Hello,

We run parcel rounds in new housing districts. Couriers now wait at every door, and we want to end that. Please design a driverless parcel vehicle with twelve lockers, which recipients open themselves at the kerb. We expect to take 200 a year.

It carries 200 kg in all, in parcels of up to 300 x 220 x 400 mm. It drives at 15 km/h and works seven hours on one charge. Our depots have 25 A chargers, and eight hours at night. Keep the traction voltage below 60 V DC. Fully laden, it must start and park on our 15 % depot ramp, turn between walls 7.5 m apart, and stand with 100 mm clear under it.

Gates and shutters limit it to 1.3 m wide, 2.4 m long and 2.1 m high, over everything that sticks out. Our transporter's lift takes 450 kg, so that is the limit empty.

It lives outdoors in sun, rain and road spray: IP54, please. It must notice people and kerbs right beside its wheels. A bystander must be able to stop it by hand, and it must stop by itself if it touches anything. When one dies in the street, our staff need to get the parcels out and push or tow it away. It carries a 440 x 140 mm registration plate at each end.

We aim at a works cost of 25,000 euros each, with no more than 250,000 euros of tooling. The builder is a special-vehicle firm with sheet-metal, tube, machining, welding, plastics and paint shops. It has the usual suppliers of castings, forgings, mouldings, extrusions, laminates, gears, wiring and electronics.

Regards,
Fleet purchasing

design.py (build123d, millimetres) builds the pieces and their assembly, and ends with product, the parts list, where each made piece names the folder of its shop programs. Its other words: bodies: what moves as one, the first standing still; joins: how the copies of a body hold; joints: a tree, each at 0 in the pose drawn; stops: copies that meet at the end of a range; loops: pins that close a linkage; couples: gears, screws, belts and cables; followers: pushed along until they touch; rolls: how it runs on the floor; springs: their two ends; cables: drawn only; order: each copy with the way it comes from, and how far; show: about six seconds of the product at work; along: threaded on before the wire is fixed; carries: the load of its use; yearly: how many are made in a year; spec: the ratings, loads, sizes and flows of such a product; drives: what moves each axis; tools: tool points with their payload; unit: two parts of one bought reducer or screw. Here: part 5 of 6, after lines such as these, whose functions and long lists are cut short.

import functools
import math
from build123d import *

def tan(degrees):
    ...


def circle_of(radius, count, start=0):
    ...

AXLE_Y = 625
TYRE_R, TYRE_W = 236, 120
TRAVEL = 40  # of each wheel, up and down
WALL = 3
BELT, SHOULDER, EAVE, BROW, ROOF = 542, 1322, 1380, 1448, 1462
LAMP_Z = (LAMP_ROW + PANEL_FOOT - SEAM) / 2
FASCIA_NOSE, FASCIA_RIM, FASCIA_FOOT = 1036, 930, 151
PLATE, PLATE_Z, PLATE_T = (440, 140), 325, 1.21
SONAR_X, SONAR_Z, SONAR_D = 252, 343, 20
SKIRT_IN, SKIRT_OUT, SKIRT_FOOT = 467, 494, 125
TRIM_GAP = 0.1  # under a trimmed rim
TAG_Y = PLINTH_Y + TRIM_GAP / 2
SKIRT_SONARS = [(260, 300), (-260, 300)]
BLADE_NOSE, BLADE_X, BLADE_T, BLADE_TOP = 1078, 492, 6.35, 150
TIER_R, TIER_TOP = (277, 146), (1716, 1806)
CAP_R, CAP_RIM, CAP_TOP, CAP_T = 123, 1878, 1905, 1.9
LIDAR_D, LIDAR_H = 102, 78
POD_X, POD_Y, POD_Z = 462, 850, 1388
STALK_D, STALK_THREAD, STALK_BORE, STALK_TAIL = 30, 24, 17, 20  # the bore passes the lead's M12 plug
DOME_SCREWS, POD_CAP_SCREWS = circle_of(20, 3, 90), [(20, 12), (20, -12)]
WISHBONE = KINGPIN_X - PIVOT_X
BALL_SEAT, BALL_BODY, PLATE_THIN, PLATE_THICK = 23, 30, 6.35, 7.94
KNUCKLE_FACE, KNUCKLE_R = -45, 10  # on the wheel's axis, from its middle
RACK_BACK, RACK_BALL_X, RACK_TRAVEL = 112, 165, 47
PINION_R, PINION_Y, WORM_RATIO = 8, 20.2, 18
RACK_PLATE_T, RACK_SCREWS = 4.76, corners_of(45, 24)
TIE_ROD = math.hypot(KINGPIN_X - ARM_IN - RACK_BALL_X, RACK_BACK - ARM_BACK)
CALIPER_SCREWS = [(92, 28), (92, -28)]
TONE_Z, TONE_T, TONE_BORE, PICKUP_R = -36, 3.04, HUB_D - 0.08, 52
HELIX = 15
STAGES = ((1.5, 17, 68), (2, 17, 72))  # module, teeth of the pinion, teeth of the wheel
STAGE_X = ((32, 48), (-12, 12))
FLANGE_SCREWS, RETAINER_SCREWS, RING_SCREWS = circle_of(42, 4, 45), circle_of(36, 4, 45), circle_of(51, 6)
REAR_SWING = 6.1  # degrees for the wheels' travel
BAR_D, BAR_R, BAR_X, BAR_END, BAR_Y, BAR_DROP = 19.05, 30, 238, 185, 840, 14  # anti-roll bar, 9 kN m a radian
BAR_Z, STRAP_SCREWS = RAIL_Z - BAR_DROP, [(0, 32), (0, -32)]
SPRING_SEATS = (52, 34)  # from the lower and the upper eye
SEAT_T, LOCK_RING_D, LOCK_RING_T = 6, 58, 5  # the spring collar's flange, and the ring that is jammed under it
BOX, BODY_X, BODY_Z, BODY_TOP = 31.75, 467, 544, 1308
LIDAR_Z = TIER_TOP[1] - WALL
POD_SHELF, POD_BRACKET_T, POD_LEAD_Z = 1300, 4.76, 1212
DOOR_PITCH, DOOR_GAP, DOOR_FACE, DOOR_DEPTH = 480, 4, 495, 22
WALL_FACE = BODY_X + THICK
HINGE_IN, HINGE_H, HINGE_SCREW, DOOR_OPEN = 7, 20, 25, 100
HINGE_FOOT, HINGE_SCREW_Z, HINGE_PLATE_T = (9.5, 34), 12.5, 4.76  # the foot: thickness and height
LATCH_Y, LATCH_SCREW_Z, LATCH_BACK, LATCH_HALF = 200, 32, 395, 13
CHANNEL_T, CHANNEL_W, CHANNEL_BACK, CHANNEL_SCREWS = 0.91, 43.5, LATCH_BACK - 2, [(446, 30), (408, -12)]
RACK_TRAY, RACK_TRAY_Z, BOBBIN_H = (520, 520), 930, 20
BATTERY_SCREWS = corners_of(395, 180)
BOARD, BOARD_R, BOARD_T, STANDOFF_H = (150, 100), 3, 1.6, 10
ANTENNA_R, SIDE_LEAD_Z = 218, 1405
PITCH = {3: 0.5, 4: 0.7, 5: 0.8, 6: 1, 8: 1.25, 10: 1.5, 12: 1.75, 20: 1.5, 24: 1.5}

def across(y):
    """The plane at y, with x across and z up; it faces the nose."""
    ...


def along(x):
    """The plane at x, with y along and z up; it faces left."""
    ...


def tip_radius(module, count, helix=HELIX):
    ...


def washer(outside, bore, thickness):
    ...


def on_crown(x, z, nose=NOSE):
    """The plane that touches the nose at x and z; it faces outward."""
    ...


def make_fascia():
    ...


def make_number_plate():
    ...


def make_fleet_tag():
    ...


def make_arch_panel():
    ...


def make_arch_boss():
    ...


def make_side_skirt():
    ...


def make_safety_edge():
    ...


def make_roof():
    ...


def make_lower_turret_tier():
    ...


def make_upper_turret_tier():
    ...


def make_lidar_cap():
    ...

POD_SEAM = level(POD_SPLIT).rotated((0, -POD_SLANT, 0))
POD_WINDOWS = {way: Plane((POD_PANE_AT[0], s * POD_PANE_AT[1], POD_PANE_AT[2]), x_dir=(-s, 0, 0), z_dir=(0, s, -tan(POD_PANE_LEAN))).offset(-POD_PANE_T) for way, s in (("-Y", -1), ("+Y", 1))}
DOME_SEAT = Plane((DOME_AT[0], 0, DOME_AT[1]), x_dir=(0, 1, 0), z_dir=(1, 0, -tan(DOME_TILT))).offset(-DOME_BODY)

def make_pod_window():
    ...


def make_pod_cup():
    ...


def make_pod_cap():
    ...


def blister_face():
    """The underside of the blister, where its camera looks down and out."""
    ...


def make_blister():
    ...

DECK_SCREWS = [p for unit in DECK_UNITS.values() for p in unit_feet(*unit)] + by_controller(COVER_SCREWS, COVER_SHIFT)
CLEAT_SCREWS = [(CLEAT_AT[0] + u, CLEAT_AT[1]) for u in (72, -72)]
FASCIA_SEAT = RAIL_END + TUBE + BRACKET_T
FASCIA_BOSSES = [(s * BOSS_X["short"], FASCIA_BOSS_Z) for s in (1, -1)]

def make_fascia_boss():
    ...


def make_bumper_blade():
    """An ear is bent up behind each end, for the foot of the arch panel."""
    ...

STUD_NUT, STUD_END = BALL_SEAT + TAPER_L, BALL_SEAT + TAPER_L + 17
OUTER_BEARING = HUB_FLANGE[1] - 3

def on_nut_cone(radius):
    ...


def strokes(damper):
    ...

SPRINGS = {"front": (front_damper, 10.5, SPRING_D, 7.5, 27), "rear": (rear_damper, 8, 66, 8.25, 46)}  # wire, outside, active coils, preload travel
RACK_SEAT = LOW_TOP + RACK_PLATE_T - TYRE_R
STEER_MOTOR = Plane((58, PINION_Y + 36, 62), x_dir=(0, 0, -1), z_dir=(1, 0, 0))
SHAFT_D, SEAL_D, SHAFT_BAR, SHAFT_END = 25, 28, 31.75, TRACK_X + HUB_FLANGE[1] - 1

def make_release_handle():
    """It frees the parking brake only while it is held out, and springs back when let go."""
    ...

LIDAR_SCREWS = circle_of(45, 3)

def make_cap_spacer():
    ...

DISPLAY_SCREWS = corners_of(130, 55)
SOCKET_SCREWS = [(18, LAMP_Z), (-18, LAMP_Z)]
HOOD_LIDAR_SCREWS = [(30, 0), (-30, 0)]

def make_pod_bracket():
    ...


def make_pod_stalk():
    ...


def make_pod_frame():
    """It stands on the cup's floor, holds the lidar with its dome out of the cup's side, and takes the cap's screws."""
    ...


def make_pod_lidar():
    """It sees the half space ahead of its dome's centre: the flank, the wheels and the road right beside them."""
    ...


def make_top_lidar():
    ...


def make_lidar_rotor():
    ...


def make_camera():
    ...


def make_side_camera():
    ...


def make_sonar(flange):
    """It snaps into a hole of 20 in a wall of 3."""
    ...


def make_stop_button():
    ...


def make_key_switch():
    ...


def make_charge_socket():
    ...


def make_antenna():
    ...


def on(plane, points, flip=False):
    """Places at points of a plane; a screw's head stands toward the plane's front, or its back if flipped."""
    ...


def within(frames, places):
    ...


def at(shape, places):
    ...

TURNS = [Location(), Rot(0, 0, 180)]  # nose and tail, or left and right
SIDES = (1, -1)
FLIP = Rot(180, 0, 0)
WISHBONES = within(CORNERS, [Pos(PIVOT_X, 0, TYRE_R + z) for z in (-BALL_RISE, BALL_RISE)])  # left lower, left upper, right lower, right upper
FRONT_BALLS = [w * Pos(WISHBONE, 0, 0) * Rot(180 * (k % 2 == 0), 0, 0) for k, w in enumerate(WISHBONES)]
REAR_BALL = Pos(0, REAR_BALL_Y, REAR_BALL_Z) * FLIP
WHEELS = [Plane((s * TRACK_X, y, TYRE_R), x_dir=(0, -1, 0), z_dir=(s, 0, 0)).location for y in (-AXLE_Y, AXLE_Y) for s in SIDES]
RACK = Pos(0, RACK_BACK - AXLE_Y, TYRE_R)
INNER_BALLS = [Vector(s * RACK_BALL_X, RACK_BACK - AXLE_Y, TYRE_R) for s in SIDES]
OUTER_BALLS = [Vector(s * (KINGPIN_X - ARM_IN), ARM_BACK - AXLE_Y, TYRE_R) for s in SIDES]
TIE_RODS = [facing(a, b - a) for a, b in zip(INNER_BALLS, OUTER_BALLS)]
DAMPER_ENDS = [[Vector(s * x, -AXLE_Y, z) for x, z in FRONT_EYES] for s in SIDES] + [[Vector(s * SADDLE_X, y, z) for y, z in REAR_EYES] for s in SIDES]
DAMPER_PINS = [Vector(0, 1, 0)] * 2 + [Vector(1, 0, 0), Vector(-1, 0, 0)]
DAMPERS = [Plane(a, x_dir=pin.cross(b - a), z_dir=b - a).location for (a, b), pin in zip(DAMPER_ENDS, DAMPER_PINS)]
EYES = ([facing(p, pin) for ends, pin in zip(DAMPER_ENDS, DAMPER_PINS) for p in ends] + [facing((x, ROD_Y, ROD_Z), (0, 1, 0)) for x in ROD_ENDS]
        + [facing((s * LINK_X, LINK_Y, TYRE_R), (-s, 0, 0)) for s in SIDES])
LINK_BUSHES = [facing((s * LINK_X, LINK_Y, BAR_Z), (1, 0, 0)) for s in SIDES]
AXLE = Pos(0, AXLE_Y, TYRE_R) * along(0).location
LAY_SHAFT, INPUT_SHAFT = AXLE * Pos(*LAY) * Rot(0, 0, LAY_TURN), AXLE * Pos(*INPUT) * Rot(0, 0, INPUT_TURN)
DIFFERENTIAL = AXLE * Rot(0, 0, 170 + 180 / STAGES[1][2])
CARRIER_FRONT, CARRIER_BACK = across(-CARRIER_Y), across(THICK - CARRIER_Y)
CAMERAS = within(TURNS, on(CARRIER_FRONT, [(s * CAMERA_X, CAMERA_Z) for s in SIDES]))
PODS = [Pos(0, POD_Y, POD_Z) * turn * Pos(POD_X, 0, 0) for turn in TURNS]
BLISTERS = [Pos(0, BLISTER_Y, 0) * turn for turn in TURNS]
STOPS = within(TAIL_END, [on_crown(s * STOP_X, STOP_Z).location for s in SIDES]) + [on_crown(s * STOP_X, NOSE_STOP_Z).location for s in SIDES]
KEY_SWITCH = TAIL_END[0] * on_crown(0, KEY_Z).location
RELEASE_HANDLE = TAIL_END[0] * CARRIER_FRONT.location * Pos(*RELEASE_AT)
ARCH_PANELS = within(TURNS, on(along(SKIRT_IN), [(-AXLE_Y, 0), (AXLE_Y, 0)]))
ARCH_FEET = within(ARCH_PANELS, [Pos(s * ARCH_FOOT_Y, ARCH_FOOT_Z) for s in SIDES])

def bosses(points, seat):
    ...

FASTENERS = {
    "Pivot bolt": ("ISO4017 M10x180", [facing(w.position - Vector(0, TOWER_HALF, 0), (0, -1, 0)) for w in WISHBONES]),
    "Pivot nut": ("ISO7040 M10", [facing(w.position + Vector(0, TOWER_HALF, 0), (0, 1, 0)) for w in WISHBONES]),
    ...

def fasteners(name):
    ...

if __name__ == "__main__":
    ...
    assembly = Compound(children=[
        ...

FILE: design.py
        *at(make_camera(), within(CAMERAS, [Pos(0, 0, 2)])),  # Camera
        TURNS[1] * CARRIER_FRONT.location * Pos(0, LAMP_Z) * make_charge_socket(),  # Charge socket-1
        *at(make_stop_button(), STOPS),  # Stop button
        *at(washer(30, 22, 7), within(STOPS, [Pos(0, 0, -WALL - 7.1)])),  # Stop button ring
        RELEASE_HANDLE * make_release_handle(),  # Release handle-1
        KEY_SWITCH * make_key_switch(),  # Key switch-1
        KEY_SWITCH * Pos(0, 0, -WALL - 7.1) * washer(30, 22, 7),  # Key switch ring-1
        *at(make_pod_bracket(), [Pos(0, POD_Y, 0) * turn for turn in TURNS]),  # Pod bracket
        *at(make_pod_stalk(), PODS),  # Pod stalk
        *at(make_pod_cup(), PODS),  # Pod cup
        *at(make_pod_window(), within(PODS, [seat.location for seat in POD_WINDOWS.values()])),  # Pod window
        *at(make_pod_frame(), PODS),  # Pod frame
        *at(make_pod_lidar(), within(PODS, [DOME_SEAT.location])),  # Pod lidar
        *at(make_pod_cap(), within(PODS, [POD_SEAM.location])),  # Pod cap

        Location() * make_roof(),  # Roof-1
        *at(make_blister(), BLISTERS),  # Blister
        *at(make_side_camera(), within(BLISTERS, [blister_face().location])),  # Side camera
        *at(make_antenna(), [Pos(0, s * ANTENNA_R, ROOF + TRIM_GAP / 2) for s in SIDES]),  # Satellite antenna
        *at(make_antenna(), [Pos(s * ANTENNA_R, 0, ROOF + TRIM_GAP / 2) for s in SIDES]),  # Cellular antenna
        Pos(0, 0, ROOF) * make_lower_turret_tier(),  # Lower turret tier-1
        Pos(0, 0, TIER_TOP[0]) * make_upper_turret_tier(),  # Upper turret tier-1
        Pos(0, 0, LIDAR_Z) * make_top_lidar(),  # Top lidar-1
        Pos(0, 0, LIDAR_Z) * make_lidar_rotor(),  # Lidar rotor-1
        Pos(0, 0, LIDAR_Z + LIDAR_H) * make_cap_spacer(),  # Cap spacer-1
        Pos(0, 0, CAP_TOP) * FLIP * make_lidar_cap(),  # Lidar cap-1
        *at(make_fascia(), TURNS),  # Fascia
        *at(make_fascia_boss(), within(TURNS, bosses(FASCIA_BOSSES, FASCIA_SEAT))),  # Fascia boss
        *at(make_sonar((27, 17)), within(TURNS, [on_crown(s * SONAR_X, SONAR_Z, FASCIA_NOSE).location for s in SIDES])),  # Fascia sonar
        *at(make_fleet_tag(), within(TURNS, [across(-TAG_Y).location])),  # Fleet tag
        *at(make_number_plate(), within(TURNS, [across(-TAG_Y - PLATE_T).location])),  # Number plate
        *at(make_bumper_blade(), within(TURNS, [Pos(0, 0, BLADE_TOP - BLADE_T)])),  # Bumper blade
        *at(make_safety_edge(), within(TURNS, [Pos(0, 0, BLADE_TOP - BLADE_T / 2)])),  # Safety edge
        *at(make_arch_panel(), ARCH_PANELS),  # Arch panel
        *at(make_arch_boss(), ARCH_FEET),  # Arch boss
        *at(make_side_skirt(), within(TURNS, [along(SKIRT_IN).location])),  # Side skirt
        *at(make_sonar((13, 13)), within(TURNS, on(along(SKIRT_OUT), SKIRT_SONARS))),  # Side sonar

        *fasteners("Pivot bolt"),  # Pivot bolt
        *fasteners("Pivot nut"),  # Pivot nut
        *fasteners("Eye bolt"),  # Eye bolt
        *fasteners("Eye nut"),  # Eye nut
        *fasteners("Ball stud nut"),  # Ball stud nut
        *fasteners("Tie rod lock nut"),  # Tie rod lock nut
        *fasteners("Spindle lock nut, thread lock"),  # Spindle lock nut, thread lock
        *fasteners("Strap bolt, thread lock"),  # Strap bolt, thread lock
        *fasteners("Bar end screw, thread lock"),  # Bar end screw, thread lock
        *fasteners("Caliper bolt, thread lock"),  # Caliper bolt, thread lock
        *fasteners("Rack bolt, thread lock"),  # Rack bolt, thread lock
        *fasteners("Ring screw, thread lock"),  # Ring screw, thread lock
        *fasteners("Case screw, thread lock"),  # Case screw, thread lock
        *fasteners("Motor bolt, thread lock"),  # Motor bolt, thread lock
        *fasteners("Flange bolt, thread lock"),  # Flange bolt, thread lock
        *fasteners("Retainer screw, thread lock"),  # Retainer screw, thread lock
        *fasteners("Hub bolt, thread lock"),  # Hub bolt, thread lock
        *fasteners("Saddle bolt, thread lock"),  # Saddle bolt, thread lock
        *fasteners("Battery screw, thread lock"),  # Battery screw, thread lock
        *fasteners("Tray screw, thread lock"),  # Tray screw, thread lock
        *fasteners("Blade screw, thread lock"),  # Blade screw, thread lock
        *fasteners("Deck screw, locking patch"),  # Deck screw, locking patch
        *fasteners("Mount bolt, thread lock"),  # Mount bolt, thread lock
        *fasteners("Board screw, locking patch"),  # Board screw, locking patch
        *fasteners("Bobbin screw, locking patch"),  # Bobbin screw, locking patch
        *fasteners("Unit screw, locking patch"),  # Unit screw, locking patch
        *fasteners("Intake screw"),  # Intake screw
        *fasteners("Fan screw"),  # Fan screw
        *fasteners("Speaker screw"),  # Speaker screw
        *fasteners("Floor hatch screw"),  # Floor hatch screw
        *fasteners("Mast bolt, thread lock"),  # Mast bolt, thread lock
        *fasteners("Inertial unit screw, locking patch"),  # Inertial unit screw, locking patch
        *fasteners("Ledge screw"),  # Ledge screw
        *fasteners("Panel screw"),  # Panel screw
        *fasteners("Lamp screw, locking patch"),  # Lamp screw, locking patch
        *fasteners("Display screw, locking patch"),  # Display screw, locking patch
        *fasteners("Camera screw, locking patch"),  # Camera screw, locking patch
        *fasteners("Socket screw, locking patch"),  # Socket screw, locking patch
        *fasteners("Hood lidar screw, locking patch"),  # Hood lidar screw, locking patch
        *fasteners("Pod screw, locking patch"),  # Pod screw, locking patch
        *fasteners("Pod lidar screw, locking patch"),  # Pod lidar screw, locking patch
        *fasteners("Pod cap screw, locking patch"),  # Pod cap screw, locking patch
        *fasteners("Release handle nut, thread lock"),  # Release handle nut, thread lock
        *fasteners("Stalk lock nut, thread lock"),  # Stalk lock nut, thread lock
        *fasteners("Module screw, thread lock"),  # Module screw, thread lock
        *fasteners("Hinge screw, thread lock"),  # Hinge screw, thread lock
        *fasteners("Channel screw, pin hexagon, thread lock"),  # Channel screw, pin hexagon, thread lock
        *fasteners("Latch screw, thread lock"),  # Latch screw, thread lock
        *fasteners("Striker screw, thread lock"),  # Striker screw, thread lock
        *fasteners("Wall screw"),  # Wall screw
        *fasteners("Roof screw"),  # Roof screw
        *fasteners("Turret screw"),  # Turret screw
        *fasteners("Top lidar screw, locking patch"),  # Top lidar screw, locking patch
        *fasteners("Cap screw, locking patch"),  # Cap screw, locking patch
        *fasteners("Fascia screw"),  # Fascia screw
        *fasteners("Plate screw, locking patch"),  # Plate screw, locking patch
        *fasteners("Skirt screw"),  # Skirt screw
        *fasteners("Arch foot screw"),  # Arch foot screw
    ])


# What the product is made of

def c(name, *numbers):
    """Copies of a piece by number; all of a screw's or nut's if none is given."""
    return [f"{name}-{n}" for n in numbers or range(1, len(FASTENERS[name][1]) + 1)]


def run(name, first, count):
    return c(name, *range(first, first + count))


def share(name, k, count):
    """The k-th lot of a piece's copies, counted from 0, when each lot has so many."""
    return run(name, k * count + 1, count)


def made(material, finish, *names, **words):
    return {name: {"folder": name.lower().replace(" ", "_"), "material": material, "finish": finish, **words} for name in names}


def bought(what, finish, grams=None, material=None, threads=(), **words):
    return {"bought": what, "finish": finish, **({"grams": grams} if grams else {}), **({"material": material} if material else {}), **({"threads": list(threads)} if threads else {}), **words}


def thread(d, start, end, male=False, pitch=None):
    return {"male": male, "d": d, "pitch": pitch or PITCH[d], "from": list(start), "to": list(end)}


def taps(points, d, start, end):
    return [thread(d, (*p, start), (*p, end)) for p in points]


ORANGE, BLACK, FRAME_BLACK, SILVER = "#ff4f1c paint", "#1f1f23 paint", "#26262a paint", "#c9ccd1 paint"
SCREW_FINISH = {"Pod cap screw, locking patch": "stainless", "Cap screw, locking patch": "stainless", "Plate screw, locking patch": "stainless", "Skirt screw": BLACK}
STEEL, ALLOY, SHEET_ALLOY = "mild steel S235", "aluminium 6061-T6", "aluminium 5052-H32"
WHEEL_UNIT = "alloy wheel 12 x 3.5 J, 4 x 100, with tyre 120/70-12"
STEERING_UNIT = "electric steering rack with worm reducer, 12 V 220 W motor, absolute angle encoder, bellows and tie rods"
MOTOR_UNIT = "permanent-magnet traction motor 48 V 2 kW, 6.5 N m rated, 20 N m peak, 3000 rpm, with encoder and spring-applied brake 25 N m, 12 V 24 W, with hand release lever"

DIFFERENTIAL_UNIT = "bevel planetary differential gearbox, 18 splines"
LATCH_UNIT = "rotary claw locker latch with pulse solenoid 12 V 2.5 A, door switch, ejector spring and port for a release cable"
HEAD_LAMP, TAIL_LAMP = (f"round LED {use} lamp 112, 12 V 12 W, with amber indicator ring" for use in ("head", "tail and brake"))
LIDAR_UNIT = "spinning lidar 32 lines 12 V 12 W, Ethernet, IP67, with brushless motor and encoder"
BALL_JOINT, TRACK_END = "sealed press-in ball joint 30 x M12, knurled, taper 1:8", "tie rod end M12, taper 1:8"
STUD_THREAD = [thread(12, (0, 0, 1 - STUD_NUT), (0, 0, -STUD_END), True)]

PIECES = {
    **made(STEEL, FRAME_BLACK, "Cross member", "Drop post", "Post foot", "Lower rail", "Front tie", "Cradle tube", "Cradle post", "Deck", "Deck rib", "Harness bar", "Cleat bracket", "Rack plate",
           "Ball bracket", "Clevis", "Rod hanger", "Pivot sleeve", "Upper nose plate", "Knuckle", "Steering arm", "Axle flange", "Axle tube",
           "Bearing housing", "Saddle cheek", "Saddle pad", "Long saddle pad", "Hanger brace", "Lateral rod", "Rod eye"),
    **made("structural steel S355", FRAME_BLACK, "Rail", "Rail doubler", "Knuckle rib", "Taper seat", "Mount tab", "Tow eye", "Tower", "Fascia bracket", "Wishbone bow", "Lower nose plate", "Trailing arm", "Arm end plate", "Yoke plate"),
    **made("structural steel S355", FRAME_BLACK, "Spindle", threads=[thread(20, (0, 0, OUTER_BEARING + 17), (0, 0, OUTER_BEARING + 33), True)]),
    **made(STEEL, "zinc steel", "Bearing spacer", "Tone ring", "Bearing retainer"),
    **made("steel C45", "zinc steel", "Front hub", "Rear hub"),
    **made("alloy steel 42CrMo4", FRAME_BLACK, "Anti-roll bar", folder="anti_roll_bar"),
    **made("case-hardening steel 16MnCr5", "steel", "Input shaft", "Lay shaft", "Lay wheel", "Final wheel"),
    **made("aluminium A356", "aluminium", "Motor side case", "Far side case"),
    **made("spring steel", "#c0281e paint", "Front spring", "Rear spring"),
    **made(ALLOY, "aluminium", "Sill rail", "Floor tube", "Corner post", "Top rail", "Top tube", "Mast tube", "Mast"),
    **made(SHEET_ALLOY, "aluminium", "Floor", "Floor hatch", "Striker pad", "Stay angle", "Hinge plate", "Lock channel", "Spine", "Partition", "Shelf", "Ceiling", "Nose bulkhead", "Tail bulkhead", "Roof bow", "Mast foot", "Roof ring", "Tier ring", "Lidar plate", "Electronics tray", "Skirt hanger"),
    **made(SHEET_ALLOY, BLACK, "Carrier", "Lidar bracket", "Pod bracket", "Pod frame", "Bumper blade", "Battery tray"),
    **made(ALLOY, BLACK, "Cap spacer"),
    **made(ALLOY, ORANGE, "Pod stalk", threads=[thread(STALK_THREAD, (0, 0, POD_SHELF - POD_Z - 3), (0, 0, POD_SHELF - POD_Z - STALK_TAIL), True)]),
    **made(SHEET_ALLOY, ORANGE, "Side wall", "Sill", "Header", "Door", "Pivot block", "Lidar cap"),
    **made(SHEET_ALLOY, "#d5e6e4 paint", "Number plate"),
    **made(SHEET_ALLOY, "white paint", "Fleet tag"),
    **made("ASA", ORANGE, "Nose shell", "Tail shell", "Nose panel", "Tail panel", "Lamp panel", "Centre panel", "Socket panel", "Roof", "Lower turret tier", "Upper turret tier", "Hood", "Pod cup", "Pod cap", "Blister"),
    **made("ASA", BLACK, "Fascia", "Arch panel", "Side skirt"),
    **made("ASA", "#141417 plastic", "Window mask", "Short boss", "Middle boss", "Long boss", "Hatch boss", "Fascia boss", "Arch boss", "Glare hood", "Visor", "Controller cover", "Intake trap"),
    **made("PC", "#3b3d44 plastic", "Nose window", "Tail window"),
    **made("PC", "#4d0d0d plastic", "Hood window"),
    **made("PC", "#17241a plastic", "Pod window"),
    **made("FR4", "green", "Lock board", "Chassis controller"),
    **{name: {"bought": designation, "finish": SCREW_FINISH.get(name, "zinc steel")} for name, (designation, _) in FASTENERS.items()},
    **{f"{where} bearing {part} ring": {"bought": f"BEARING {number}"} for where, number in (("Wheel", 6205), ("Input", 6203), ("Lay", 6204)) for part in ("inner", "outer")},
    **{f"Differential bearing {part} ring": bought("deep groove ball bearing 6007, 35 x 62 x 14", "steel", grams) for part, grams in (("inner", 50), ("outer", 100))},
    **{name: {"bought": "CLINCH M6"} for name in ("Clinch nut", "Deck nut", "Tray nut")},
    "Standoff": {"bought": f"STANDOFF M3x{STANDOFF_H}"},
    "Spindle washer": {"bought": "ISO7089 M20"},
    "Case dowel": {"bought": "ISO2338 6x20"},
    "Diamond pin": bought("relieved locating pin 6 f7 x 20, hardened", "steel", 4, "steel"),
    "Rivet nut M8": bought("rivet nut M8, flat head", "zinc steel", 5, "steel", taps([(0, 0)], 8, 3, 12.8)),
    "Rivet nut M10": bought("rivet nut M10, flat head", "zinc steel", 8, "steel", taps([(0, 0)], 10, 3, 16)),
    "Hub washer": bought("shaft end washer 10.5 x 34 x 3", "zinc steel", 19, "steel"),
    "Motor key": bought("parallel key DIN 6885 A 5 x 5 x 20", "steel", 4, "steel"),
    "Lay key": bought("parallel key DIN 6885 A 8 x 7 x 20", "steel", 8, "steel"),
    "Input seal": bought("radial shaft seal 17 x 30 x 7", "black rubber", 5, "rubber NBR"),
    "Half shaft seal": bought("radial shaft seal 28 x 47 x 7", "black rubber", 12, "rubber NBR"),
    **{f"{use} plug": bought(f"oil plug M12 with {fitting}", "zinc steel", 20, "steel", [thread(12, (0, 0, 0), (0, 0, -10), True)]) for use, fitting in (("Filler", "sealing ring and breather"), ("Level", "sealing ring"), ("Drain", "sealing ring and magnet"))},
    "Pivot bush": bought("flanged rubber-steel suspension bush 10 x 28", "black rubber", 90, "rubber NR"),
    "Pivot shim": bought("tabbed alignment shim for M10, from a set of 0.4 to 1.6", "stainless", 9, "stainless steel 304"),
    "Eye bush": bought("rubber-steel bush 10 x 24 x 32", "black rubber", 30, "rubber NR"),
    "Bar bush": bought("slit D-bush for an anti-roll bar of 19", "black rubber", 22, "rubber NR"),
    "Bar strap": bought("strap for a D-bush, holes 64 apart", "zinc steel", 85, "steel"),
    "Bar link": bought("anti-roll bar link with eyes 24 and 32", "zinc steel", 210, "steel"),
    "Link bush": bought("rubber bush 18.5 x 32 x 22", "black rubber", 13, "rubber NR"),
    "Bar collar": bought("two-piece clamp collar 19.05 x 38.1 x 12.7 with its screws", "zinc steel", 80, "steel"),
    "Bar end washer": bought("shaft end washer 8.4 x 36 x 2.5", "zinc steel", 19, "steel"),
    "Ball joint socket": bought(BALL_JOINT, "blackened steel", 100, "steel"),
    "Ball joint stud": bought(BALL_JOINT, "steel", 90, "steel", STUD_THREAD),
    "Rod end": bought(TRACK_END, "blackened steel", 150, "steel", [thread(12, (-55, 0, 0), (-23, 0, 0))]),
    "Rod end stud": bought(TRACK_END, "steel", 90, "steel", STUD_THREAD),
    "Wheel stud": bought("knurled wheel stud M12 x 1.5 x 41, 10.9", "zinc steel", 45, "steel", [thread(12, (0, 0, 16), (0, 0, 41), True, 1.5)]),
    "Wheel nut": bought("closed wheel nut M12 x 1.5, class 10, cone seat of 60 degrees, 19 across flats", "zinc steel", 42, "steel", [thread(12, (0, 0, on_nut_cone(7)[1]), (0, 0, 16), False, 1.5)]),
    "Wheel speed sensor": bought("Hall wheel speed sensor M8, 12 V", "black plastic", 25, threads=[thread(8, (0, 0, KNUCKLE_FACE - PLATE_THICK), (0, 0, TONE_Z - 1), True)]),
    "Brake disc": bought("brake disc 210 x 8, 4 x 100", "steel", 2200, "cast iron"),
    "Brake caliper": bought("hydraulic brake caliper with pads, piston 34", "aluminium", 750, "aluminium", taps(CALIPER_SCREWS, 8, KNUCKLE_FACE, KNUCKLE_FACE + 16)),
    "Rim": bought(WHEEL_UNIT, SILVER, 3600, "aluminium"),
    "Tyre": bought(WHEEL_UNIT, "#2b2b2d rubber", 3400, "rubber NR"),
    **{f"{end} damper {part}": bought(f"{end.lower()} coil-over damper with bump and rebound buffers, eyes 24", finish, grams, "steel", threads) for end in ("Front", "Rear")
       for part, finish, grams, threads in (("body", BLACK, 600, [thread(42, (0, 0, SPRING_SEATS[0] + 25), (0, 0, SPRING_SEATS[0] - 8 - LOCK_RING_T), True, 1.5)]), ("rod", "chrome", 400, []))},
    "Spring collar": bought("threaded spring seat M42 x 1.5", "aluminium", 40, "aluminium", [thread(42, (0, 0, -SEAT_T), (0, 0, 5), False, 1.5)]),
    "Collar lock nut": bought("slotted lock ring M42 x 1.5 for the threaded spring seat", "aluminium", 16, "aluminium", [thread(42, (0, 0, 0), (0, 0, LOCK_RING_T), False, 1.5)]),
    "Steering housing": bought(STEERING_UNIT, "aluminium", 2200, "aluminium", taps(RACK_SCREWS, 8, RACK_SEAT, RACK_SEAT + 15)),
    "Steering rack": bought(STEERING_UNIT, "steel", 1400, "steel"),
    "Steering pinion": bought(STEERING_UNIT, "steel", 400, "steel"),
    "Steering motor": bought(STEERING_UNIT, BLACK, 1500),
    "Steering rotor": bought(STEERING_UNIT, "steel", 900),
    "Bellows": bought(STEERING_UNIT, "black rubber", 40, "rubber CR"),
    "Tie rod": bought(STEERING_UNIT, "zinc steel", 160, "steel", [thread(12, (0, 0, TIE_ROD - 80), (0, 0, TIE_ROD - 30), True)]),
    "Differential cage": bought(DIFFERENTIAL_UNIT, "cast iron", 2500, "steel", taps(RING_SCREWS, 8, STAGE_X[1][1], STAGE_X[1][1] + 12)),
    "Side gear": bought(DIFFERENTIAL_UNIT, "steel", 280, "steel"),
    "Half shaft": bought("one-piece half shaft for that differential, 428 long, 18 splines, induction-hardened, ground for a 6205 and a 28 seal", "blackened steel", 2240, "alloy steel 42CrMo4",
                         [thread(10, (0, 0, SHAFT_END), (0, 0, SHAFT_END - 24))]),
    "Hub key": bought("parallel key DIN 6885 A 8 x 7 x 56", "steel", 24, "steel"),
    "Support washer": bought("hardened support washer DIN 988 S 25 x 35 x 2", "steel", 7, "steel"),
    "Traction motor stator": bought(MOTOR_UNIT, "aluminium", 7500),
    "Traction motor rotor": bought(MOTOR_UNIT, "steel", 3000),
    "Parking brake": bought(MOTOR_UNIT, BLACK, 2400),
    "Release handle": bought("spring-return T-handle for a sheathed pull cable, M12 neck", "#d01818 plastic", 70, threads=[thread(12, (0, 0, 0), (0, 0, -14), True)]),
    "Battery": bought("lithium iron phosphate battery 51.2 V 140 Ah with monitor, protection and thermistors, sealed to IP67", "#39414d paint", 60000, threads=taps(BATTERY_SCREWS, 8, 0, 17)),
    "Inverter": bought("three-phase inverter 48 V 150 A, CAN, wired enable input, IP67", "aluminium", 2200),
    "Contactor box": bought("power box with main fuse 100 A, charge fuse 32 A, converter fuse 20 A, service switch, precharge and contactor 48 V 200 A, IP67", "#e07818 plastic", 1900),
    "Converter": bought("DC-DC converter 48 V to 13.8 V 600 W, IP67", "aluminium", 1200),
    "Backup battery": bought("backup supply 12.8 V 10 Ah with protection, thermistor and fused outlets of 25, 20 and 10 A", "black plastic", 1400),
    "Brake actuator": bought("electric master cylinder 12 V, two circuits, with reservoir and pressure sensor, CAN, and a wired input that applies the brakes when it drops", "aluminium", 3200),
    "Steering relay": bought("relay 12 V 40 A in a case, IP67", "black plastic", 110),
    "Cover gasket": bought("self-adhesive foam strip 5.5 x 3", "black rubber", 2, "foam"),
    "Cable entry": bought("slit cable entry seal for 19 leads, with adhesive foot, IP65", "black rubber", 40, "rubber EPDM"),
    "Computer": bought("driving computer 12 V 120 W with satellite receiver, camera inputs and CAN", "#3a3d42 paint", 5200),
    "Ethernet switch": bought("Ethernet switch, 8 ports with 60 W of power over the cables, 12 V", "#3a3d42 paint", 450),
    "Router": bought("cellular router 12 V 6 W, with two antenna sockets", "#3a3d42 paint", 400),
    "Fuse box": bought("blade fuse box 12 V, 12 ways", "black plastic", 350),
    "Inertial unit": bought("inertial measuring unit 12 V 1 W, CAN", "aluminium", 110),
    "Fan": bought("fan 120 x 25, 12 V 3 W, with filter and finger guard", "black plastic", 180),
    "Speaker": bought("weatherproof speaker 4 ohm 10 W", "black plastic", 320),
    "Satellite antenna": bought("satellite antenna with adhesive base", "white plastic", 120),
    "Cellular antenna": bought("4G and 5G puck antenna with adhesive base, for a plastic roof", "black plastic", 80),
    "Rubber bobbin": bought("rubber bobbin 25 x 20, M6 both ends", "black rubber", 25, "rubber NR", taps([(0, 0)], 6, 0, 9) + taps([(0, 0)], 6, BOBBIN_H, BOBBIN_H - 9)),
    **{f"Cable bush {hole}": bought(f"rubber grommet for a hole of {hole}", "black rubber", 2, "rubber EPDM") for hole in (16, 20, 25)},
    **{f"{use} gland": bought(f"slit cable seal for a hole of 32 and leads of {leads}, IP66", "black rubber", 10, "rubber EPDM") for use, leads in (("Supply", "9 and 5"), ("Signal", "3 x 4"))},
    "Cable cleat": bought("split cable clamp with grip inserts for three cables of 8 and two of 5", "black plastic", 30, "PA6"),
    "Body mount": bought("rubber body mount cushion 50 x 11 with a neck of 24", "black rubber", 24, "rubber NR"),
    "Rebound cushion": bought("rubber rebound cushion 44 x 16 x 9", "black rubber", 13, "rubber NR"),
    "Mount sleeve": bought("steel spacer sleeve 10.5 x 16 x 23.4", "zinc steel", 21, "steel"),
    "Mount washer": bought("snubbing washer 10.5 x 44 x 3", "zinc steel", 34, "steel"),
    "Door hinge": bought("die-cast pin hinge 20 with stainless pin 5, two M4 and a locating pip", "zinc", 48, "zinc",
                         [thread(4, *[(WALL_FACE - DOOR_FACE + HINGE_IN + depth, HINGE_SCREW, s * HINGE_SCREW_Z) for depth in (0, HINGE_FOOT[0])]) for s in SIDES]),
    "Hinge bush": bought("flanged plain bush 5 x 6 x 6", "black plastic", 0.1, "acetal (POM)"),
    "Hood seal": bought("self-adhesive foam strip 25 x 10", "black rubber", 8, "foam"),
    "Flank pad": bought("double-sided acrylic foam tape 19 x 2.3, cut 25 long", "black rubber", 1, "foam"),
    "Seam seal": bought("self-adhesive foam strip 10 x 6", "black rubber", 8, "foam"),
    "Door seal": bought("self-adhesive hollow D-profile 16 x 30 of sponge rubber, joined to a ring", "black rubber", 70, "rubber EPDM"),
    "Panel seal": bought("self-adhesive foam gasket, 7 wide", "black rubber", 20, "foam"),
    "Bay seal": bought("self-adhesive foam lip profile 22 x 17", "black rubber", 45, "foam"),
    "Hatch lock": bought("captive screw lock M6, turned by a coded key", "stainless", 20, "stainless steel 304", [thread(6, (0, 0, 4), (0, 0, -8), True)]),
    "Striker": bought("loop striker of steel wire 4 for the locker latch", "zinc steel", 29, "steel"),
    "Latch case": bought(LATCH_UNIT, "zinc steel", 220, threads=[thread(4, (BODY_X, 0, s * LATCH_SCREW_Z), (BODY_X - 9, 0, s * LATCH_SCREW_Z)) for s in SIDES]
                         + [thread(4, (x, -LATCH_HALF, z), (x, 9 - LATCH_HALF, z)) for x, z in CHANNEL_SCREWS]),
    "Latch claw": bought(LATCH_UNIT, "steel", 8, "steel"),
    "Latch pawl": bought(LATCH_UNIT, "steel", 5, "steel"),
    **{f"{where} reflector": bought(f"self-adhesive {where.lower()} retro-reflector", "#f4eef0 plastic", 4, "acrylic") for where in ("Sill", "Header", "Pillar", "Upright")},
    "Safety edge": bought("rubber safety edge with two normally closed switch strips", "#3a3a3e rubber", 600, "rubber EPDM"),
    "Hood lidar": bought("near-range lidar 12 V 8 W, Ethernet, IP67", "#22262a paint", 580, threads=taps(HOOD_LIDAR_SCREWS, 4, 0, 9)),
    "Pod lidar": bought("domed near-range lidar, 360 x 90 degrees, 12 V 7 W, Ethernet on an M12 socket, IP67", "#17241a plastic", 240, threads=taps(DOME_SCREWS, 4, 0, 9)),
    "Top lidar": bought(LIDAR_UNIT, "#17171c plastic", 750, threads=taps(LIDAR_SCREWS, 4, 0, 9) + taps([(0, 0)], 6, LIDAR_H, LIDAR_H - 12)),
    "Lidar rotor": bought(LIDAR_UNIT, "aluminium", 300),
    **{f"{end} lamp": bought(unit, "#f1e9ea plastic", 330, threads=taps(circle_of(40, 3), 4, 0, 9)) for end, unit in (("Head", HEAD_LAMP), ("Tail", TAIL_LAMP))},
    "Head lamp lens": bought(HEAD_LAMP, "#566080 plastic", 40),
    "Tail lamp lens": bought(TAIL_LAMP, "#a01414 plastic", 40),
    "LED matrix": bought("dot-matrix LED display 480 x 160, 12 V 20 W", "#3b3d44 plastic", 1100, threads=taps(DISPLAY_SCREWS, 4, 0, 9)),
    "Pickup screen": bought("sealed touch screen 12 inch, 12 V 10 W, with gasket", "#17171c plastic", 1700, threads=taps(DISPLAY_SCREWS, 4, 0, 9)),
    "Camera": bought("sealed vehicle camera 12 V 2 W", "black plastic", 70, threads=taps([(14, 0), (-14, 0)], 4, 0, 9)),
    "Side camera": bought("sealed fisheye camera 12 V 2 W", "black plastic", 40),
    "Fascia sonar": bought("ultrasonic sensor 12 V, addressed on a LIN bus, with oval snap collar", "chrome", 25, "ABS"),
    "Side sonar": bought("ultrasonic sensor 12 V, addressed on a LIN bus, with round snap collar", "#1f1f23 plastic", 20, "ABS"),
    "Stop button": bought("emergency stop button 22 mm, two normally closed contacts", "#d01818 plastic", 60, threads=[thread(22, (0, 0, 0), (0, 0, -16), True, 1)]),
    "Key switch": bought("sealed key switch 22 mm, 12 V 2 A", "chrome", 50, threads=[thread(22, (0, 0, 0), (0, 0, -16), True, 1)]),
    **{f"{part} ring": bought("panel nut M22 x 1", "black plastic", 4, threads=[thread(22, (0, 0, 0), (0, 0, 7), False, 1)]) for part in ("Stop button", "Key switch")},
    "Charge socket": bought("charge socket 60 V 50 A with sealing cap", "black plastic", 220, threads=taps([(x, 0) for x, _ in SOCKET_SCREWS], 4, 0, 9)),
}


# Bodies, joints, joins and the order of assembly

X, Y, Z = Vector(1, 0, 0), Vector(0, 1, 0), Vector(0, 0, 1)
BODIES = {"chassis": []}
JOINS, JOINTS, LOOPS, STOPS_AT, FOLLOWERS, SPRING_ENDS, ORDER = [], [], [], [], [], [], []
HANDS = ("left", "right")


def join(how, firsts, seconds):
    """Joins each of seconds to the one of firsts that it belongs to."""
    JOINS.extend([firsts[k * len(firsts) // len(seconds)], second, how] for k, second in enumerate(seconds))


def join_all(how, firsts, seconds):
    JOINS.extend([first, second, how] for first in firsts for second in seconds)


def joint(name, kind, parent, child, at, axis, **words):
    JOINTS.append({"name": name, "type": kind, "on": parent, "moves": child, "at": list(at), "axis": list(axis), **words})


def put(copies, way=None, travel=60, **words):
    """One step; way is where the copies come from, or a list of moves from their place outward."""
    step = {"put": [copies] if isinstance(copies, str) else copies, **words}
    if isinstance(way, list):
        return {**step, "path": [list(move) for move in way]}
    return {**step, "from": list(way.normalized()), "travel": travel} if way else step


def group(name, *steps):
    ORDER.append({"group": name, "steps": list(steps)})
    return "@" + name


def way_of(place, local=Z):
    return (place * Pos(local)).position - place.position


def drive_in(name, k=0, count=None, travel=60):
    """Screws or nuts that all come the same way, along their own axis."""
    count = count or len(FASTENERS[name][1])
    return put(share(name, k, count), way_of(FASTENERS[name][1][k * count]), travel)


def reach_in(name, k, count, back, side):
    """Screws in a narrow place: each is brought in from the side, which follows from where it stands, and then driven."""
    return [put(copy, [way_of(place) * back, side(place.position)]) for copy, place in zip(share(name, k, count), FASTENERS[name][1][k * count:])]


def sideways(point):
    return X * math.copysign(600, point.X)


def down_the_wheel_well(point):
    return Vector(0, math.copysign(AXLE_Y, point.Y) - point.Y, -600)


def bearing(where, n):
    return [f"{where} bearing inner ring-{n}", f"{where} bearing outer ring-{n}"]


def wheel_parts(k):
    return share("Wheel stud", k, 4) + share("Wheel nut", k, 4) + [f"{name}-{k + 1}" for name in ("Tone ring", "Brake disc", "Rim", "Tyre")]


def hub_steps(k, hub, out):
    join("press", [hub], share("Wheel stud", k, 4) + c("Tone ring", k + 1))
    return [put(hub), put(share("Wheel stud", k, 4), -out), put(c("Tone ring", k + 1), -out)]


def brake_steps(k, out):
    return [put(c("Brake disc", k + 1), out), put(c("Brake caliper", k + 1), -Y), drive_in("Caliper bolt, thread lock", k, 2, 25), put(c("Wheel speed sensor", k + 1), -out, 25)]


def damper(k, end, hand, carrier, kind):
    """A coil-over between a carrier and the chassis: its bodies, joints, loop and spring; returns it as a group, with the names of its body and rod."""
    n, (low, high), pin = k % 2 + 1, DAMPER_ENDS[k], DAMPER_PINS[k]
    name, way = f"{hand} {end.lower()} damper", (high - low).normalized()
    body, rod, spring = f"{end} damper body-{n}", f"{end} damper rod-{n}", f"{end} spring-{n}"
    bushes, collar, lock = share("Eye bush", k, 2), f"Spring collar-{k + 1}", f"Collar lock nut-{k + 1}"
    BODIES[name + " rod"], BODIES[name + " body"] = [rod, bushes[1]], [body, bushes[0], collar, lock]
    join("press", [body, rod], bushes)  # rubber-steel bushes are 0.1 over their size, and turn by twisting their rubber
    joint(name + " eye", kind, "chassis", name + " rod", high, pin, **({"range": {"turn": [-8, 8], "tilt": [-3.5, 3.5], "lean": [-3.5, 3.5]}} if kind == "ball" else {}))
    joint(name, "slide", name + " rod", name + " body", low, way, range=[-strokes(SPRINGS[end.lower()][0])[1], strokes(SPRINGS[end.lower()][0])[0]])
    LOOPS.append({"between": [name + " body", carrier], "at": list(low), "axis": list(pin), **({"type": "ball"} if kind == "ball" else {})})
    SPRING_ENDS.append({"copy": spring, "from": [name + " body", list(low + way * SPRING_SEATS[0])], "to": [name + " rod", list(high - way * SPRING_SEATS[1])]})
    return group(name, put([body, rod]), put(spring, -way, 260), put(collar, -way, 90), put(lock, -way, 90), put(bushes, pin, 40)), body, rod


# The welded chassis frame
RAILS, CRADLE = c("Rail", 1, 2), c("Cradle tube", 1, 2)
join_all("weld", RAILS, c("Cross member", 1, 2, 3) + run("Harness bar", 1, 4))
join("weld", c("Cross member", 1, 2, 3), run("Mount tab", 1, 6))
join("weld", c("Rail", 1, 2, 2, 1), run("Drop post", 1, 4))
join("weld", run("Drop post", 1, 4), run("Post foot", 1, 4))
join("weld", c("Fascia bracket", 1, 2), run("Drop post", 1, 4))
join("weld", c("Tow eye", 1, 2), run("Drop post", 1, 4))
join("weld", RAILS, c("Tower", 1, 2))
join("weld", c("Tower", 1, 2), c("Lower rail", 1, 2))
join_all("weld", c("Lower rail", 1, 2), ["Front tie-1", "Cradle tube-1", "Rack plate-1"])
join("weld", CRADLE, run("Cradle post", 1, 4))
join("weld", RAILS * 2, run("Cradle post", 1, 4))
join("weld", ["Deck-1"], run("Cradle post", 1, 4) + c("Deck rib", 1, 2) + ["Cleat bracket-1"])
join("weld", ["Cradle tube-2", "Rail-1"], ["Ball bracket-1", "Rod hanger-1"])
join("weld", ["Rod hanger-1", "Rail-2"], c("Hanger brace", 1, 1))
join("weld", RAILS, c("Rail doubler", 1, 2))
join("press", ["Ball bracket-1"], ["Taper seat-5"])
join("weld", ["Ball bracket-1"], ["Taper seat-5"])
join("weld", c("Rail doubler", 1, 2) + c("Cross member", 3, 3), run("Clevis", 1, 4))
join("crimp", CRADLE, run("Rivet nut M8", 1, 6))
join("crimp", RAILS, run("Rivet nut M8", 11, 4))
DECK_NUTS, CLEAT_NUTS = run("Deck nut", 1, len(DECK_SCREWS)), run("Deck nut", len(DECK_SCREWS) + 1, len(CLEAT_SCREWS))
join("press", ["Deck-1"], run("Standoff", 1, 4) + DECK_NUTS)
join("press", ["Cleat bracket-1"], CLEAT_NUTS)
DECK = group("deck", put("Deck-1"), put(c("Deck rib", 1, 2), -Z), put("Cleat bracket-1", Y), put(DECK_NUTS + CLEAT_NUTS + run("Standoff", 1, 4), -Z))
ORDER += [put(RAILS), put(c("Cross member", 1, 2, 3), Z), put(run("Mount tab", 1, 6), Z), put(c("Tower", 1, 2), -Z), put(run("Cradle post", 1, 4), -Z), put(DECK, -Z, 300), put(CRADLE, -Z),
          put(c("Lower rail", 1, 2), -Z), put("Front tie-1", -Z), put("Rack plate-1", Z, 400), put(run("Harness bar", 1, 4), Z, 150), put(group("ball bracket", put("Ball bracket-1"), put("Taper seat-5", Z)), Y),
          put("Rail doubler-1", X), put("Rail doubler-2", -X), put("Clevis-1", X), put("Clevis-2", -X), put(c("Clevis", 3, 4) + ["Rod hanger-1"], -Z), put("Hanger brace-1", -Z, 320),
          put(run("Drop post", 1, 4), -Z), put(run("Post foot", 1, 4), -Z), put("Tow eye-1", -Y), put("Tow eye-2", Y), put("Fascia bracket-1", -Y), put("Fascia bracket-2", Y), put(run("Rivet nut M8", 1, 6) + run("Rivet nut M8", 11, 4), -Z)]
for k, out in enumerate((-Y, Y)):
    join("press", c("Fascia bracket", k + 1), run("Clinch nut", 8 * k + 1, 4))
    ORDER.append(put(run("Clinch nut", 8 * k + 1, 4), -out, 30))

# Front corners and steering
BODIES.update({"rack": ["Steering rack-1"], "steering pinion": ["Steering pinion-1"], "steering rotor": ["Steering rotor-1"]})
joint("steering", "slide", "chassis", "rack", RACK.position, X, range=[-RACK_TRAVEL, RACK_TRAVEL])
joint("steering pinion", "hinge", "chassis", "steering pinion", RACK.position + Y * PINION_Y, Z)
joint("steering motor", "hinge", "chassis", "steering rotor", (RACK * STEER_MOTOR.location).position, X)
STOPS_AT += [{"joint": "steering", "at": s * RACK_TRAVEL, "between": ["Steering rack-1", "Steering housing-1"]} for s in SIDES]
FRONT_SWING = math.degrees(math.asin(TRAVEL / WISHBONE))
for k, (hand, s) in enumerate(zip(HANDS, SIDES)):
    n, out, arms = k + 1, X * s, []
    knuckle, wheel, tie = f"{hand} knuckle", f"{hand} front wheel", f"{hand} tie rod"
    for j, height in enumerate(("lower", "upper")):
        m, name, away = 2 * k + j + 1, f"{hand} {height} wishbone", Z * (2 * j - 1)
        sleeve, bow, plate, bushes = f"Pivot sleeve-{m}", f"Wishbone bow-{m}", f"{height.title()} nose plate-{n}", share("Pivot bush", m - 1, 2)
        clevis = [] if j else c("Clevis", 4 + n)
        BODIES[name] = [sleeve, bow, plate, f"Ball joint socket-{m}", *bushes, *clevis] + ([] if j else c("Eye bolt", 2 * k + 1) + c("Eye nut", 2 * k + 1))
        join("weld", [bow], [sleeve, plate])
        join_all("weld", [plate], clevis)
        join("press", [sleeve, sleeve, plate], bushes + c("Ball joint socket", m))
        arms.append(group(name, put(sleeve), put(bow, out), put(plate, away), *([put(clevis, Z)] if clevis else []), put(bushes[0], Y, 100), put(bushes[1], -Y, 100), put([f"Ball joint socket-{m}", f"Ball joint stud-{m}"], away, 80)))
    BODIES[knuckle] = ([f"{name}-{n}" for name in ("Knuckle", "Spindle", "Steering arm", "Bearing spacer", "Spindle washer", "Spindle lock nut, thread lock", "Brake caliper", "Wheel speed sensor", "Rod end stud")]
                       + [copy for name in ("Ball joint stud", "Ball stud nut", "Taper seat", "Knuckle rib", "Caliper bolt, thread lock", "Wheel bearing inner ring") for copy in share(name, k, 2)]
                       + c("Ball stud nut", 5 + n) + c("Taper seat", 5 + n))
    BODIES[wheel] = c("Front hub", n) + share("Wheel bearing outer ring", k, 2) + wheel_parts(k)
    BODIES[tie] = [f"{name}-{n}" for name in ("Tie rod", "Rod end", "Tie rod lock nut")]
    joint(f"{hand} front suspension", "hinge", "chassis", f"{hand} lower wishbone", WISHBONES[2 * k].position, Y * -s, range=[-FRONT_SWING, FRONT_SWING])
    joint(f"{hand} upper wishbone", "hinge", "chassis", f"{hand} upper wishbone", WISHBONES[2 * k + 1].position, Y * -s)
    joint(f"{hand} steering pivot", "ball", f"{hand} lower wishbone", knuckle, FRONT_BALLS[2 * k].position, Z)
    joint(wheel, "hinge", knuckle, wheel, WHEELS[k].position, X)
    joint(tie, "ball", "rack", tie, INNER_BALLS[k], (OUTER_BALLS[k] - INNER_BALLS[k]).normalized())
    LOOPS += [{"between": [f"{hand} upper wishbone", knuckle], "at": list(FRONT_BALLS[2 * k + 1].position), "axis": list(Z), "type": "ball"},
              {"between": [tie, knuckle], "at": list(OUTER_BALLS[k]), "axis": list(Z), "type": "ball"}]
    strut, body, rod = damper(k, "Front", hand, f"{hand} lower wishbone", "hinge")
    STOPS_AT += [{"joint": f"{hand} front suspension", "at": end * FRONT_SWING, "between": [body, rod]} for end in SIDES]  # on buffers inside the damper
    seats, ribs = share("Taper seat", k, 2), share("Knuckle rib", k, 2)
    join("press", c("Knuckle", n, n) + c("Steering arm", n), seats + c("Taper seat", 5 + n))  # those in the fork are drawn in by a bolt
    join("weld", c("Knuckle", n), c("Spindle", n) + c("Steering arm", n) + seats + ribs)
    join("weld", c("Steering arm", n), c("Taper seat", 5 + n) + ribs[:1])
    join("press", c("Front hub", n), share("Wheel bearing outer ring", k, 2))
    hub = group(f"{hand} front hub", *hub_steps(k, f"Front hub-{n}", out), put(bearing("Wheel", 2 * k + 1), -out), put(c("Bearing spacer", n), out, 80), put(bearing("Wheel", 2 * k + 2), out))
    lever = group(f"{hand} steering arm", put(c("Steering arm", n)), put(c("Taper seat", 5 + n), -Z))
    upright = group(knuckle, put(c("Knuckle", n)), put(c("Spindle", n), out), put(seats[0], [Z * 12, -out * 60]), put(seats[1], [Z * -12, -out * 60]), put(ribs, -out), put(lever, Y),
                    put(hub, out, 110), put(c("Spindle washer", n), out), drive_in("Spindle lock nut, thread lock", k, 1), *brake_steps(k, out))
    corner = group(f"{hand} front corner", put(arms[0]), put(strut, Z), drive_in("Eye bolt", 2 * k, 1), drive_in("Eye nut", 2 * k, 1, 20), put(upright, [Z * 32, out * 120]), put(c("Ball stud nut", 2 * k + 1), [Z * 19, -Y * 20 - out * 20, -Y * 100]),
                   put(arms[1], [Z * 32, way_of(DAMPERS[k]) * 200]), put(c("Ball stud nut", 2 * k + 2), [Z * -19, -Y * 20 - out * 20, -Y * 100]))
    ORDER += [put(corner, out, 300), put(share("Pivot shim", k, 4), out, 50), drive_in("Pivot bolt", k, 2, 185), drive_in("Pivot nut", k, 2, 25), drive_in("Eye bolt", 2 * k + 1, 1), drive_in("Eye nut", 2 * k + 1, 1, 20)]
STEERING = ["Steering housing-1", "Steering rack-1", "Steering pinion-1", "Steering motor-1", "Steering rotor-1", *c("Bellows", 1, 2), *c("Tie rod", 1, 2)]
ORDER += [put(group("steering gear", put(STEERING), *[step for k in (0, 1) for step in (drive_in("Tie rod lock nut", k, 1), put([f"Rod end-{k + 1}", f"Rod end stud-{k + 1}"], way_of(TIE_RODS[k])))]), [Z * 32, Y * 60, X * 900]),
          drive_in("Rack bolt, thread lock"), put(c("Ball stud nut", 6, 7), -Z, 22)]

# Rear axle
CASES = ["Motor side case-1", "Far side case-1"]  # the flange sealant between them and the 0.5 l of gear oil aren't drawn
CASE_PINS, OIL_PLUGS, SADDLE_PADS = ["Case dowel-1", "Diamond pin-1"], ["Filler plug-1", "Level plug-1", "Drain plug-1"], ["Saddle pad-1", "Long saddle pad-1"]
AXLE_PARTS = (CASES + CASE_PINS + OIL_PLUGS + ["Input seal-1", "Traction motor stator-1", "Parking brake-1", "Yoke plate-1", "Ball joint socket-5"] + SADDLE_PADS + run("Saddle cheek", 1, 4) + c("Clevis", 7, 8, 9)
              + [f"{name}-{n}" for n in (1, 2) for name in ("Input bearing outer ring", "Lay bearing outer ring", "Differential bearing outer ring", "Half shaft seal", "Axle flange", "Axle tube", "Bearing housing",
                                                           "Bearing retainer", "Trailing arm", "Arm end plate")]
              + c("Wheel bearing outer ring", 5, 6) + c("Brake caliper", 3, 4) + c("Wheel speed sensor", 3, 4) + run("Caliper bolt, thread lock", 5, 4) + c("Eye bolt", 5, 7, 9, 11, 12) + c("Eye nut", 5, 7, 9, 11, 12)
              + [copy for name in ("Case screw", "Motor bolt", "Flange bolt", "Retainer screw", "Saddle bolt") for copy in c(name + ", thread lock")])
BODIES.update({"rear axle": AXLE_PARTS, "lateral rod": ["Lateral rod-1", *c("Rod eye", 1, 2), *c("Eye bush", 9, 10)],
               "motor shaft": ["Input shaft-1", "Motor key-1", "Traction motor rotor-1", *c("Input bearing inner ring", 1, 2)],
               "lay shaft": ["Lay shaft-1", "Lay key-1", "Lay wheel-1", *c("Lay bearing inner ring", 1, 2)],
               "differential": ["Differential cage-1", "Final wheel-1", *c("Ring screw, thread lock"), *c("Differential bearing inner ring", 1, 2)]})
joint("rear suspension", "ball", "chassis", "rear axle", REAR_BALL.position, X, range={"turn": [-REAR_SWING, REAR_SWING], "tilt": [-5.4, 5.4], "lean": [-5.4, 5.4]})
joint("lateral rod", "ball", "chassis", "lateral rod", EYES[9].position, X, range={"turn": [-5, 5], "tilt": [-5, 5], "lean": [-1, 1]})
LOOPS.append({"between": ["lateral rod", "rear axle"], "at": list(EYES[8].position), "axis": list(Y), "type": "ball"})
for name, place in (("motor shaft", INPUT_SHAFT), ("lay shaft", LAY_SHAFT), ("differential", DIFFERENTIAL)):
    joint(name, "hinge", "rear axle", name, place.position, X)
for where, shaft in (("Input", "Input shaft-1"), ("Lay", "Lay shaft-1"), ("Differential", "Differential cage-1")):
    join("press", [shaft], c(f"{where} bearing inner ring", 1, 2))
join("glue", CASES[:1], CASE_PINS[1:])  # with retaining compound
join("glue", CASES, c("Differential bearing outer ring", 1, 2))  # they slide in, so that no force goes through the balls; a weak retaining compound keeps them from creeping
join("press", CASES[:1] * 2 + CASES, CASE_PINS[:1] + ["Input seal-1"] + c("Half shaft seal", 1, 2))
LEADS = [math.pi * 2 * (tip_radius(m, z) - m) / tan(HELIX) for m, _, z in STAGES]  # of the two wheels' teeth
GEAR_ASIDE = 10  # each wheel passes the bearing of the shaft before it so far off its own axis, moves in, and is turned into mesh


def shaft_bearings(where):
    """Both are pressed on by their inner rings at the bench, with the shaft's other end on the anvil."""
    return [put(bearing(where, 1), X, 80), put(bearing(where, 2), -X)]


def into_mesh(shaft, pinion_shaft, depth):
    return [-X * depth, (shaft.position - pinion_shaft.position).normalized() * GEAR_ASIDE, -X * 120]


AXLE_STEPS = [
    put(CASES[0]), put(group("input shaft", put("Input shaft-1"), *shaft_bearings("Input")), -X, 140),
    put(group("lay shaft", put("Lay shaft-1"), put("Lay key-1", way_of(LAY_SHAFT, X)), put("Lay wheel-1", X), *shaft_bearings("Lay")),
        into_mesh(LAY_SHAFT, INPUT_SHAFT, 55), lead=-LEADS[0], at=list(LAY_SHAFT.position)),
    put(group("differential", put(["Differential cage-1", *c("Side gear", 1, 2)]), put("Final wheel-1", -X, 100), drive_in("Ring screw, thread lock"), *shaft_bearings("Differential")),
        into_mesh(AXLE, LAY_SHAFT, 30), lead=LEADS[1], at=list(AXLE.position)),
    put(CASE_PINS, -X), put(CASES[1], -X, 100), drive_in("Case screw, thread lock"), put(OIL_PLUGS, -X),
    put(["Input seal-1", "Half shaft seal-1"], X), put("Half shaft seal-2", -X), put("Motor key-1", way_of(INPUT_SHAFT, X), 20), put(["Traction motor stator-1", "Traction motor rotor-1", "Parking brake-1"], X),
    drive_in("Motor bolt, thread lock", travel=240)]
for k, (hand, s) in enumerate(zip(HANDS, SIDES)):
    n, out, wheel = k + 1, X * s, f"{hand} rear wheel"
    tube, shaft, cheeks, link_clevis, rod_clevis = f"Axle tube-{n}", f"Half shaft-{n}", share("Saddle cheek", k, 2), c("Clevis", 7 + n), c("Clevis", 7) * k
    BODIES[wheel] = [f"{name}-{n}" for name in ("Half shaft", "Side gear", "Rear hub", "Hub key", "Support washer", "Hub washer", "Hub bolt, thread lock")] + c("Wheel bearing inner ring", 4 + n) + wheel_parts(2 + k)
    joint(wheel, "hinge", "rear axle", wheel, WHEELS[2 + k].position, X)
    join("weld", [tube], c("Axle flange", n) + c("Bearing housing", n) + cheeks + link_clevis)  # on a mandrel through both registers, which keeps them in line
    join("weld", [SADDLE_PADS[k]], cheeks + rod_clevis)
    join("weld", c("Trailing arm", n), ["Yoke plate-1"] + c("Arm end plate", n))
    join("press", [shaft], c("Wheel bearing inner ring", 4 + n) + c("Rear hub", n))
    strut, body, rod = damper(2 + k, "Rear", hand, "rear axle", "ball")
    half = group(f"{hand} axle tube", put(tube), put(cheeks, out, 100), put(SADDLE_PADS[k], -Z), put(link_clevis, Y), *([put(rod_clevis, -Z)] if k else []), put(c("Axle flange", n), -out), put(c("Bearing housing", n), out))
    AXLE_STEPS += [put(half, out), *reach_in("Flange bolt, thread lock", k, 4, 27, lambda p: Z * math.copysign(150, p.Z - TYRE_R)), put(strut, Y), drive_in("Eye bolt", 4 + 2 * k, 1),
                   *reach_in("Eye nut", 4 + 2 * k, 1, 15, lambda p: Y * 100), put(group(f"{hand} half shaft", put(shaft), put(bearing("Wheel", 4 + n), out, 100)), out, 400),
                   put(c("Bearing retainer", n), out, 100), drive_in("Retainer screw, thread lock", k, 4), put(c("Support washer", n), out, 100), put(c("Hub key", n), -Y, 20), put(group(f"{hand} rear hub", *hub_steps(2 + k, f"Rear hub-{n}", out)), out, 100),
                   put(c("Hub washer", n), out), drive_in("Hub bolt, thread lock", k, 1), *brake_steps(2 + k, out)]
join("press", ["Yoke plate-1"], ["Ball joint socket-5"])
join("weld", ["Lateral rod-1"], c("Rod eye", 1, 2))
join("press", c("Rod eye", 1, 2), c("Eye bush", 9, 10))
AXLE_STEPS += [put(group("trailing arms", put("Yoke plate-1"), put(c("Trailing arm", 1, 2), Z), put(c("Arm end plate", 1, 2), Z), put(["Ball joint socket-5", "Ball joint stud-5"], -Z, 80)), -Z), drive_in("Saddle bolt, thread lock"),
               put(group("lateral rod", put("Lateral rod-1"), put("Rod eye-1", -X), put("Rod eye-2", X), put(c("Eye bush", 9, 10), Y)), -Z), drive_in("Eye bolt", 8, 1), drive_in("Eye nut", 8, 1, 20)]

# The anti-roll bar turns in its bushes as the axle rises, and twists as the body rolls
BODIES.update({"anti-roll bar": ["Anti-roll bar-1", "Link bush-1", *c("Bar collar", 1, 2), *c("Bar end washer", 1, 2), *c("Bar end screw, thread lock")], "anti-roll bar's right end": ["Link bush-2"]})
joint("anti-roll bar", "hinge", "chassis", "anti-roll bar", (0, BAR_Y, BAR_Z), X)
joint("anti-roll bar's twist", "hinge", "anti-roll bar", "anti-roll bar's right end", (0, BAR_Y, BAR_Z), X, range=[-14, 14], flexes="Anti-roll bar-1")
join("press", ["Anti-roll bar-1"], c("Link bush", 1, 2))
join("clamp", c("Bar collar", 1, 2), ["Anti-roll bar-1"] * 2)
join("press", c("Bar link", 1, 2), c("Eye bush", 11, 12))
BAR_STEPS = [put("Anti-roll bar-1"), *[put(part, along="Anti-roll bar-1") for part in c("Bar collar", 1, 2) + c("Bar bush", 1, 2)]]

for k, (hand, end) in enumerate(zip(HANDS, ("anti-roll bar", "anti-roll bar's right end"))):
    link, inward = f"{hand} bar link", X * -SIDES[k]
    BODIES[link] = [f"Bar link-{k + 1}", f"Eye bush-{11 + k}"]
    joint(link, "ball", end, link, LINK_BUSHES[k].position, X, range={"turn": [-20, 20], "tilt": [-4, 4], "lean": [-4, 4]})
    LOOPS.append({"between": [link, "rear axle"], "at": list(EYES[10 + k].position), "axis": list(X), "type": "ball"})
    BAR_STEPS += [put(group(link, put(c("Bar link", k + 1)), put([f"Eye bush-{11 + k}", f"Link bush-{k + 1}"], inward)), inward), put(c("Bar end washer", k + 1), inward), drive_in("Bar end screw, thread lock", k, 1)]
ORDER += [put(group("anti-roll bar", *BAR_STEPS), -Z, 350), put(c("Bar strap", 1, 2), -Z), drive_in("Strap bolt, thread lock"),
          put(group("rear axle", *AXLE_STEPS), -Z, 400), put("Ball stud nut-5", Z, 30), *[step for k in (5, 7, 9, 10, 11) for step in (drive_in("Eye bolt", k, 1), drive_in("Eye nut", k, 1, 20))]]

# Power electronics and battery
SEALING, OVER_THE_DECK = ["Cover gasket-1", "Cable entry-1"], [Z * 48, -X * 300]
join("glue", ["Deck-1"], SEALING)
ORDER += [put(["Inverter-1", "Contactor box-1"], X, 250), put(["Backup battery-1", "Steering relay-1", "Converter-1", "Brake actuator-1", "Cable cleat-1"], Z, 200),
          put("Chassis controller-1", OVER_THE_DECK), drive_in("Board screw, locking patch", 0, 4), *[put(part, OVER_THE_DECK) for part in SEALING + ["Controller cover-1"]],
          drive_in("Deck screw, locking patch", travel=200), put(group("battery", put("Battery tray-1"), put("Battery-1", Z), drive_in("Battery screw, thread lock")), -Z, 300), drive_in("Tray screw, thread lock")]

# The welded body with its lockers, and what it carries
SILLS, TOPS, POSTS, SHELVES, PARTITIONS = c("Sill rail", 1, 2), c("Top rail", 1, 2), run("Corner post", 1, 4), c("Shelf", 1, 2), run("Partition", 1, 4)
BULKHEADS, RINGS = ["Nose bulkhead-1", "Tail bulkhead-1"], ["Mast foot-1", "Roof ring-1", "Tier ring-1", "Lidar plate-1"]
join_all("weld", SILLS, c("Floor tube", 1, 2, 3) + ["Floor-1"])
join_all("weld", TOPS, c("Top tube", 1, 2) + c("Mast tube", 1, 2) + ["Ceiling-1"])
join("weld", SILLS, c("Skirt hanger", 1, 2))
join("weld", SILLS + TOPS, POSTS * 2)
join_all("weld", ["Floor-1", "Ceiling-1"], ["Spine-1"] + PARTITIONS)
join("weld", ["Spine-1"], PARTITIONS + SHELVES)
join("weld", SHELVES, PARTITIONS)
join("weld", [BULKHEADS[k] for k in (1, 0, 0, 1)], POSTS)
join_all("weld", BULKHEADS, ["Floor-1"] + SHELVES)
join("weld", ["Ceiling-1"], c("Roof bow", 1, 2))
join("weld", ["Mast-1"], RINGS)
join("crimp", c("Floor tube", 1, 2, 3), run("Rivet nut M10", 1, 6))
join("crimp", c("Mast tube", 2, 1), run("Rivet nut M8", 7, 4))
join("press", BULKHEADS[:1], run("Standoff", 5, 8))
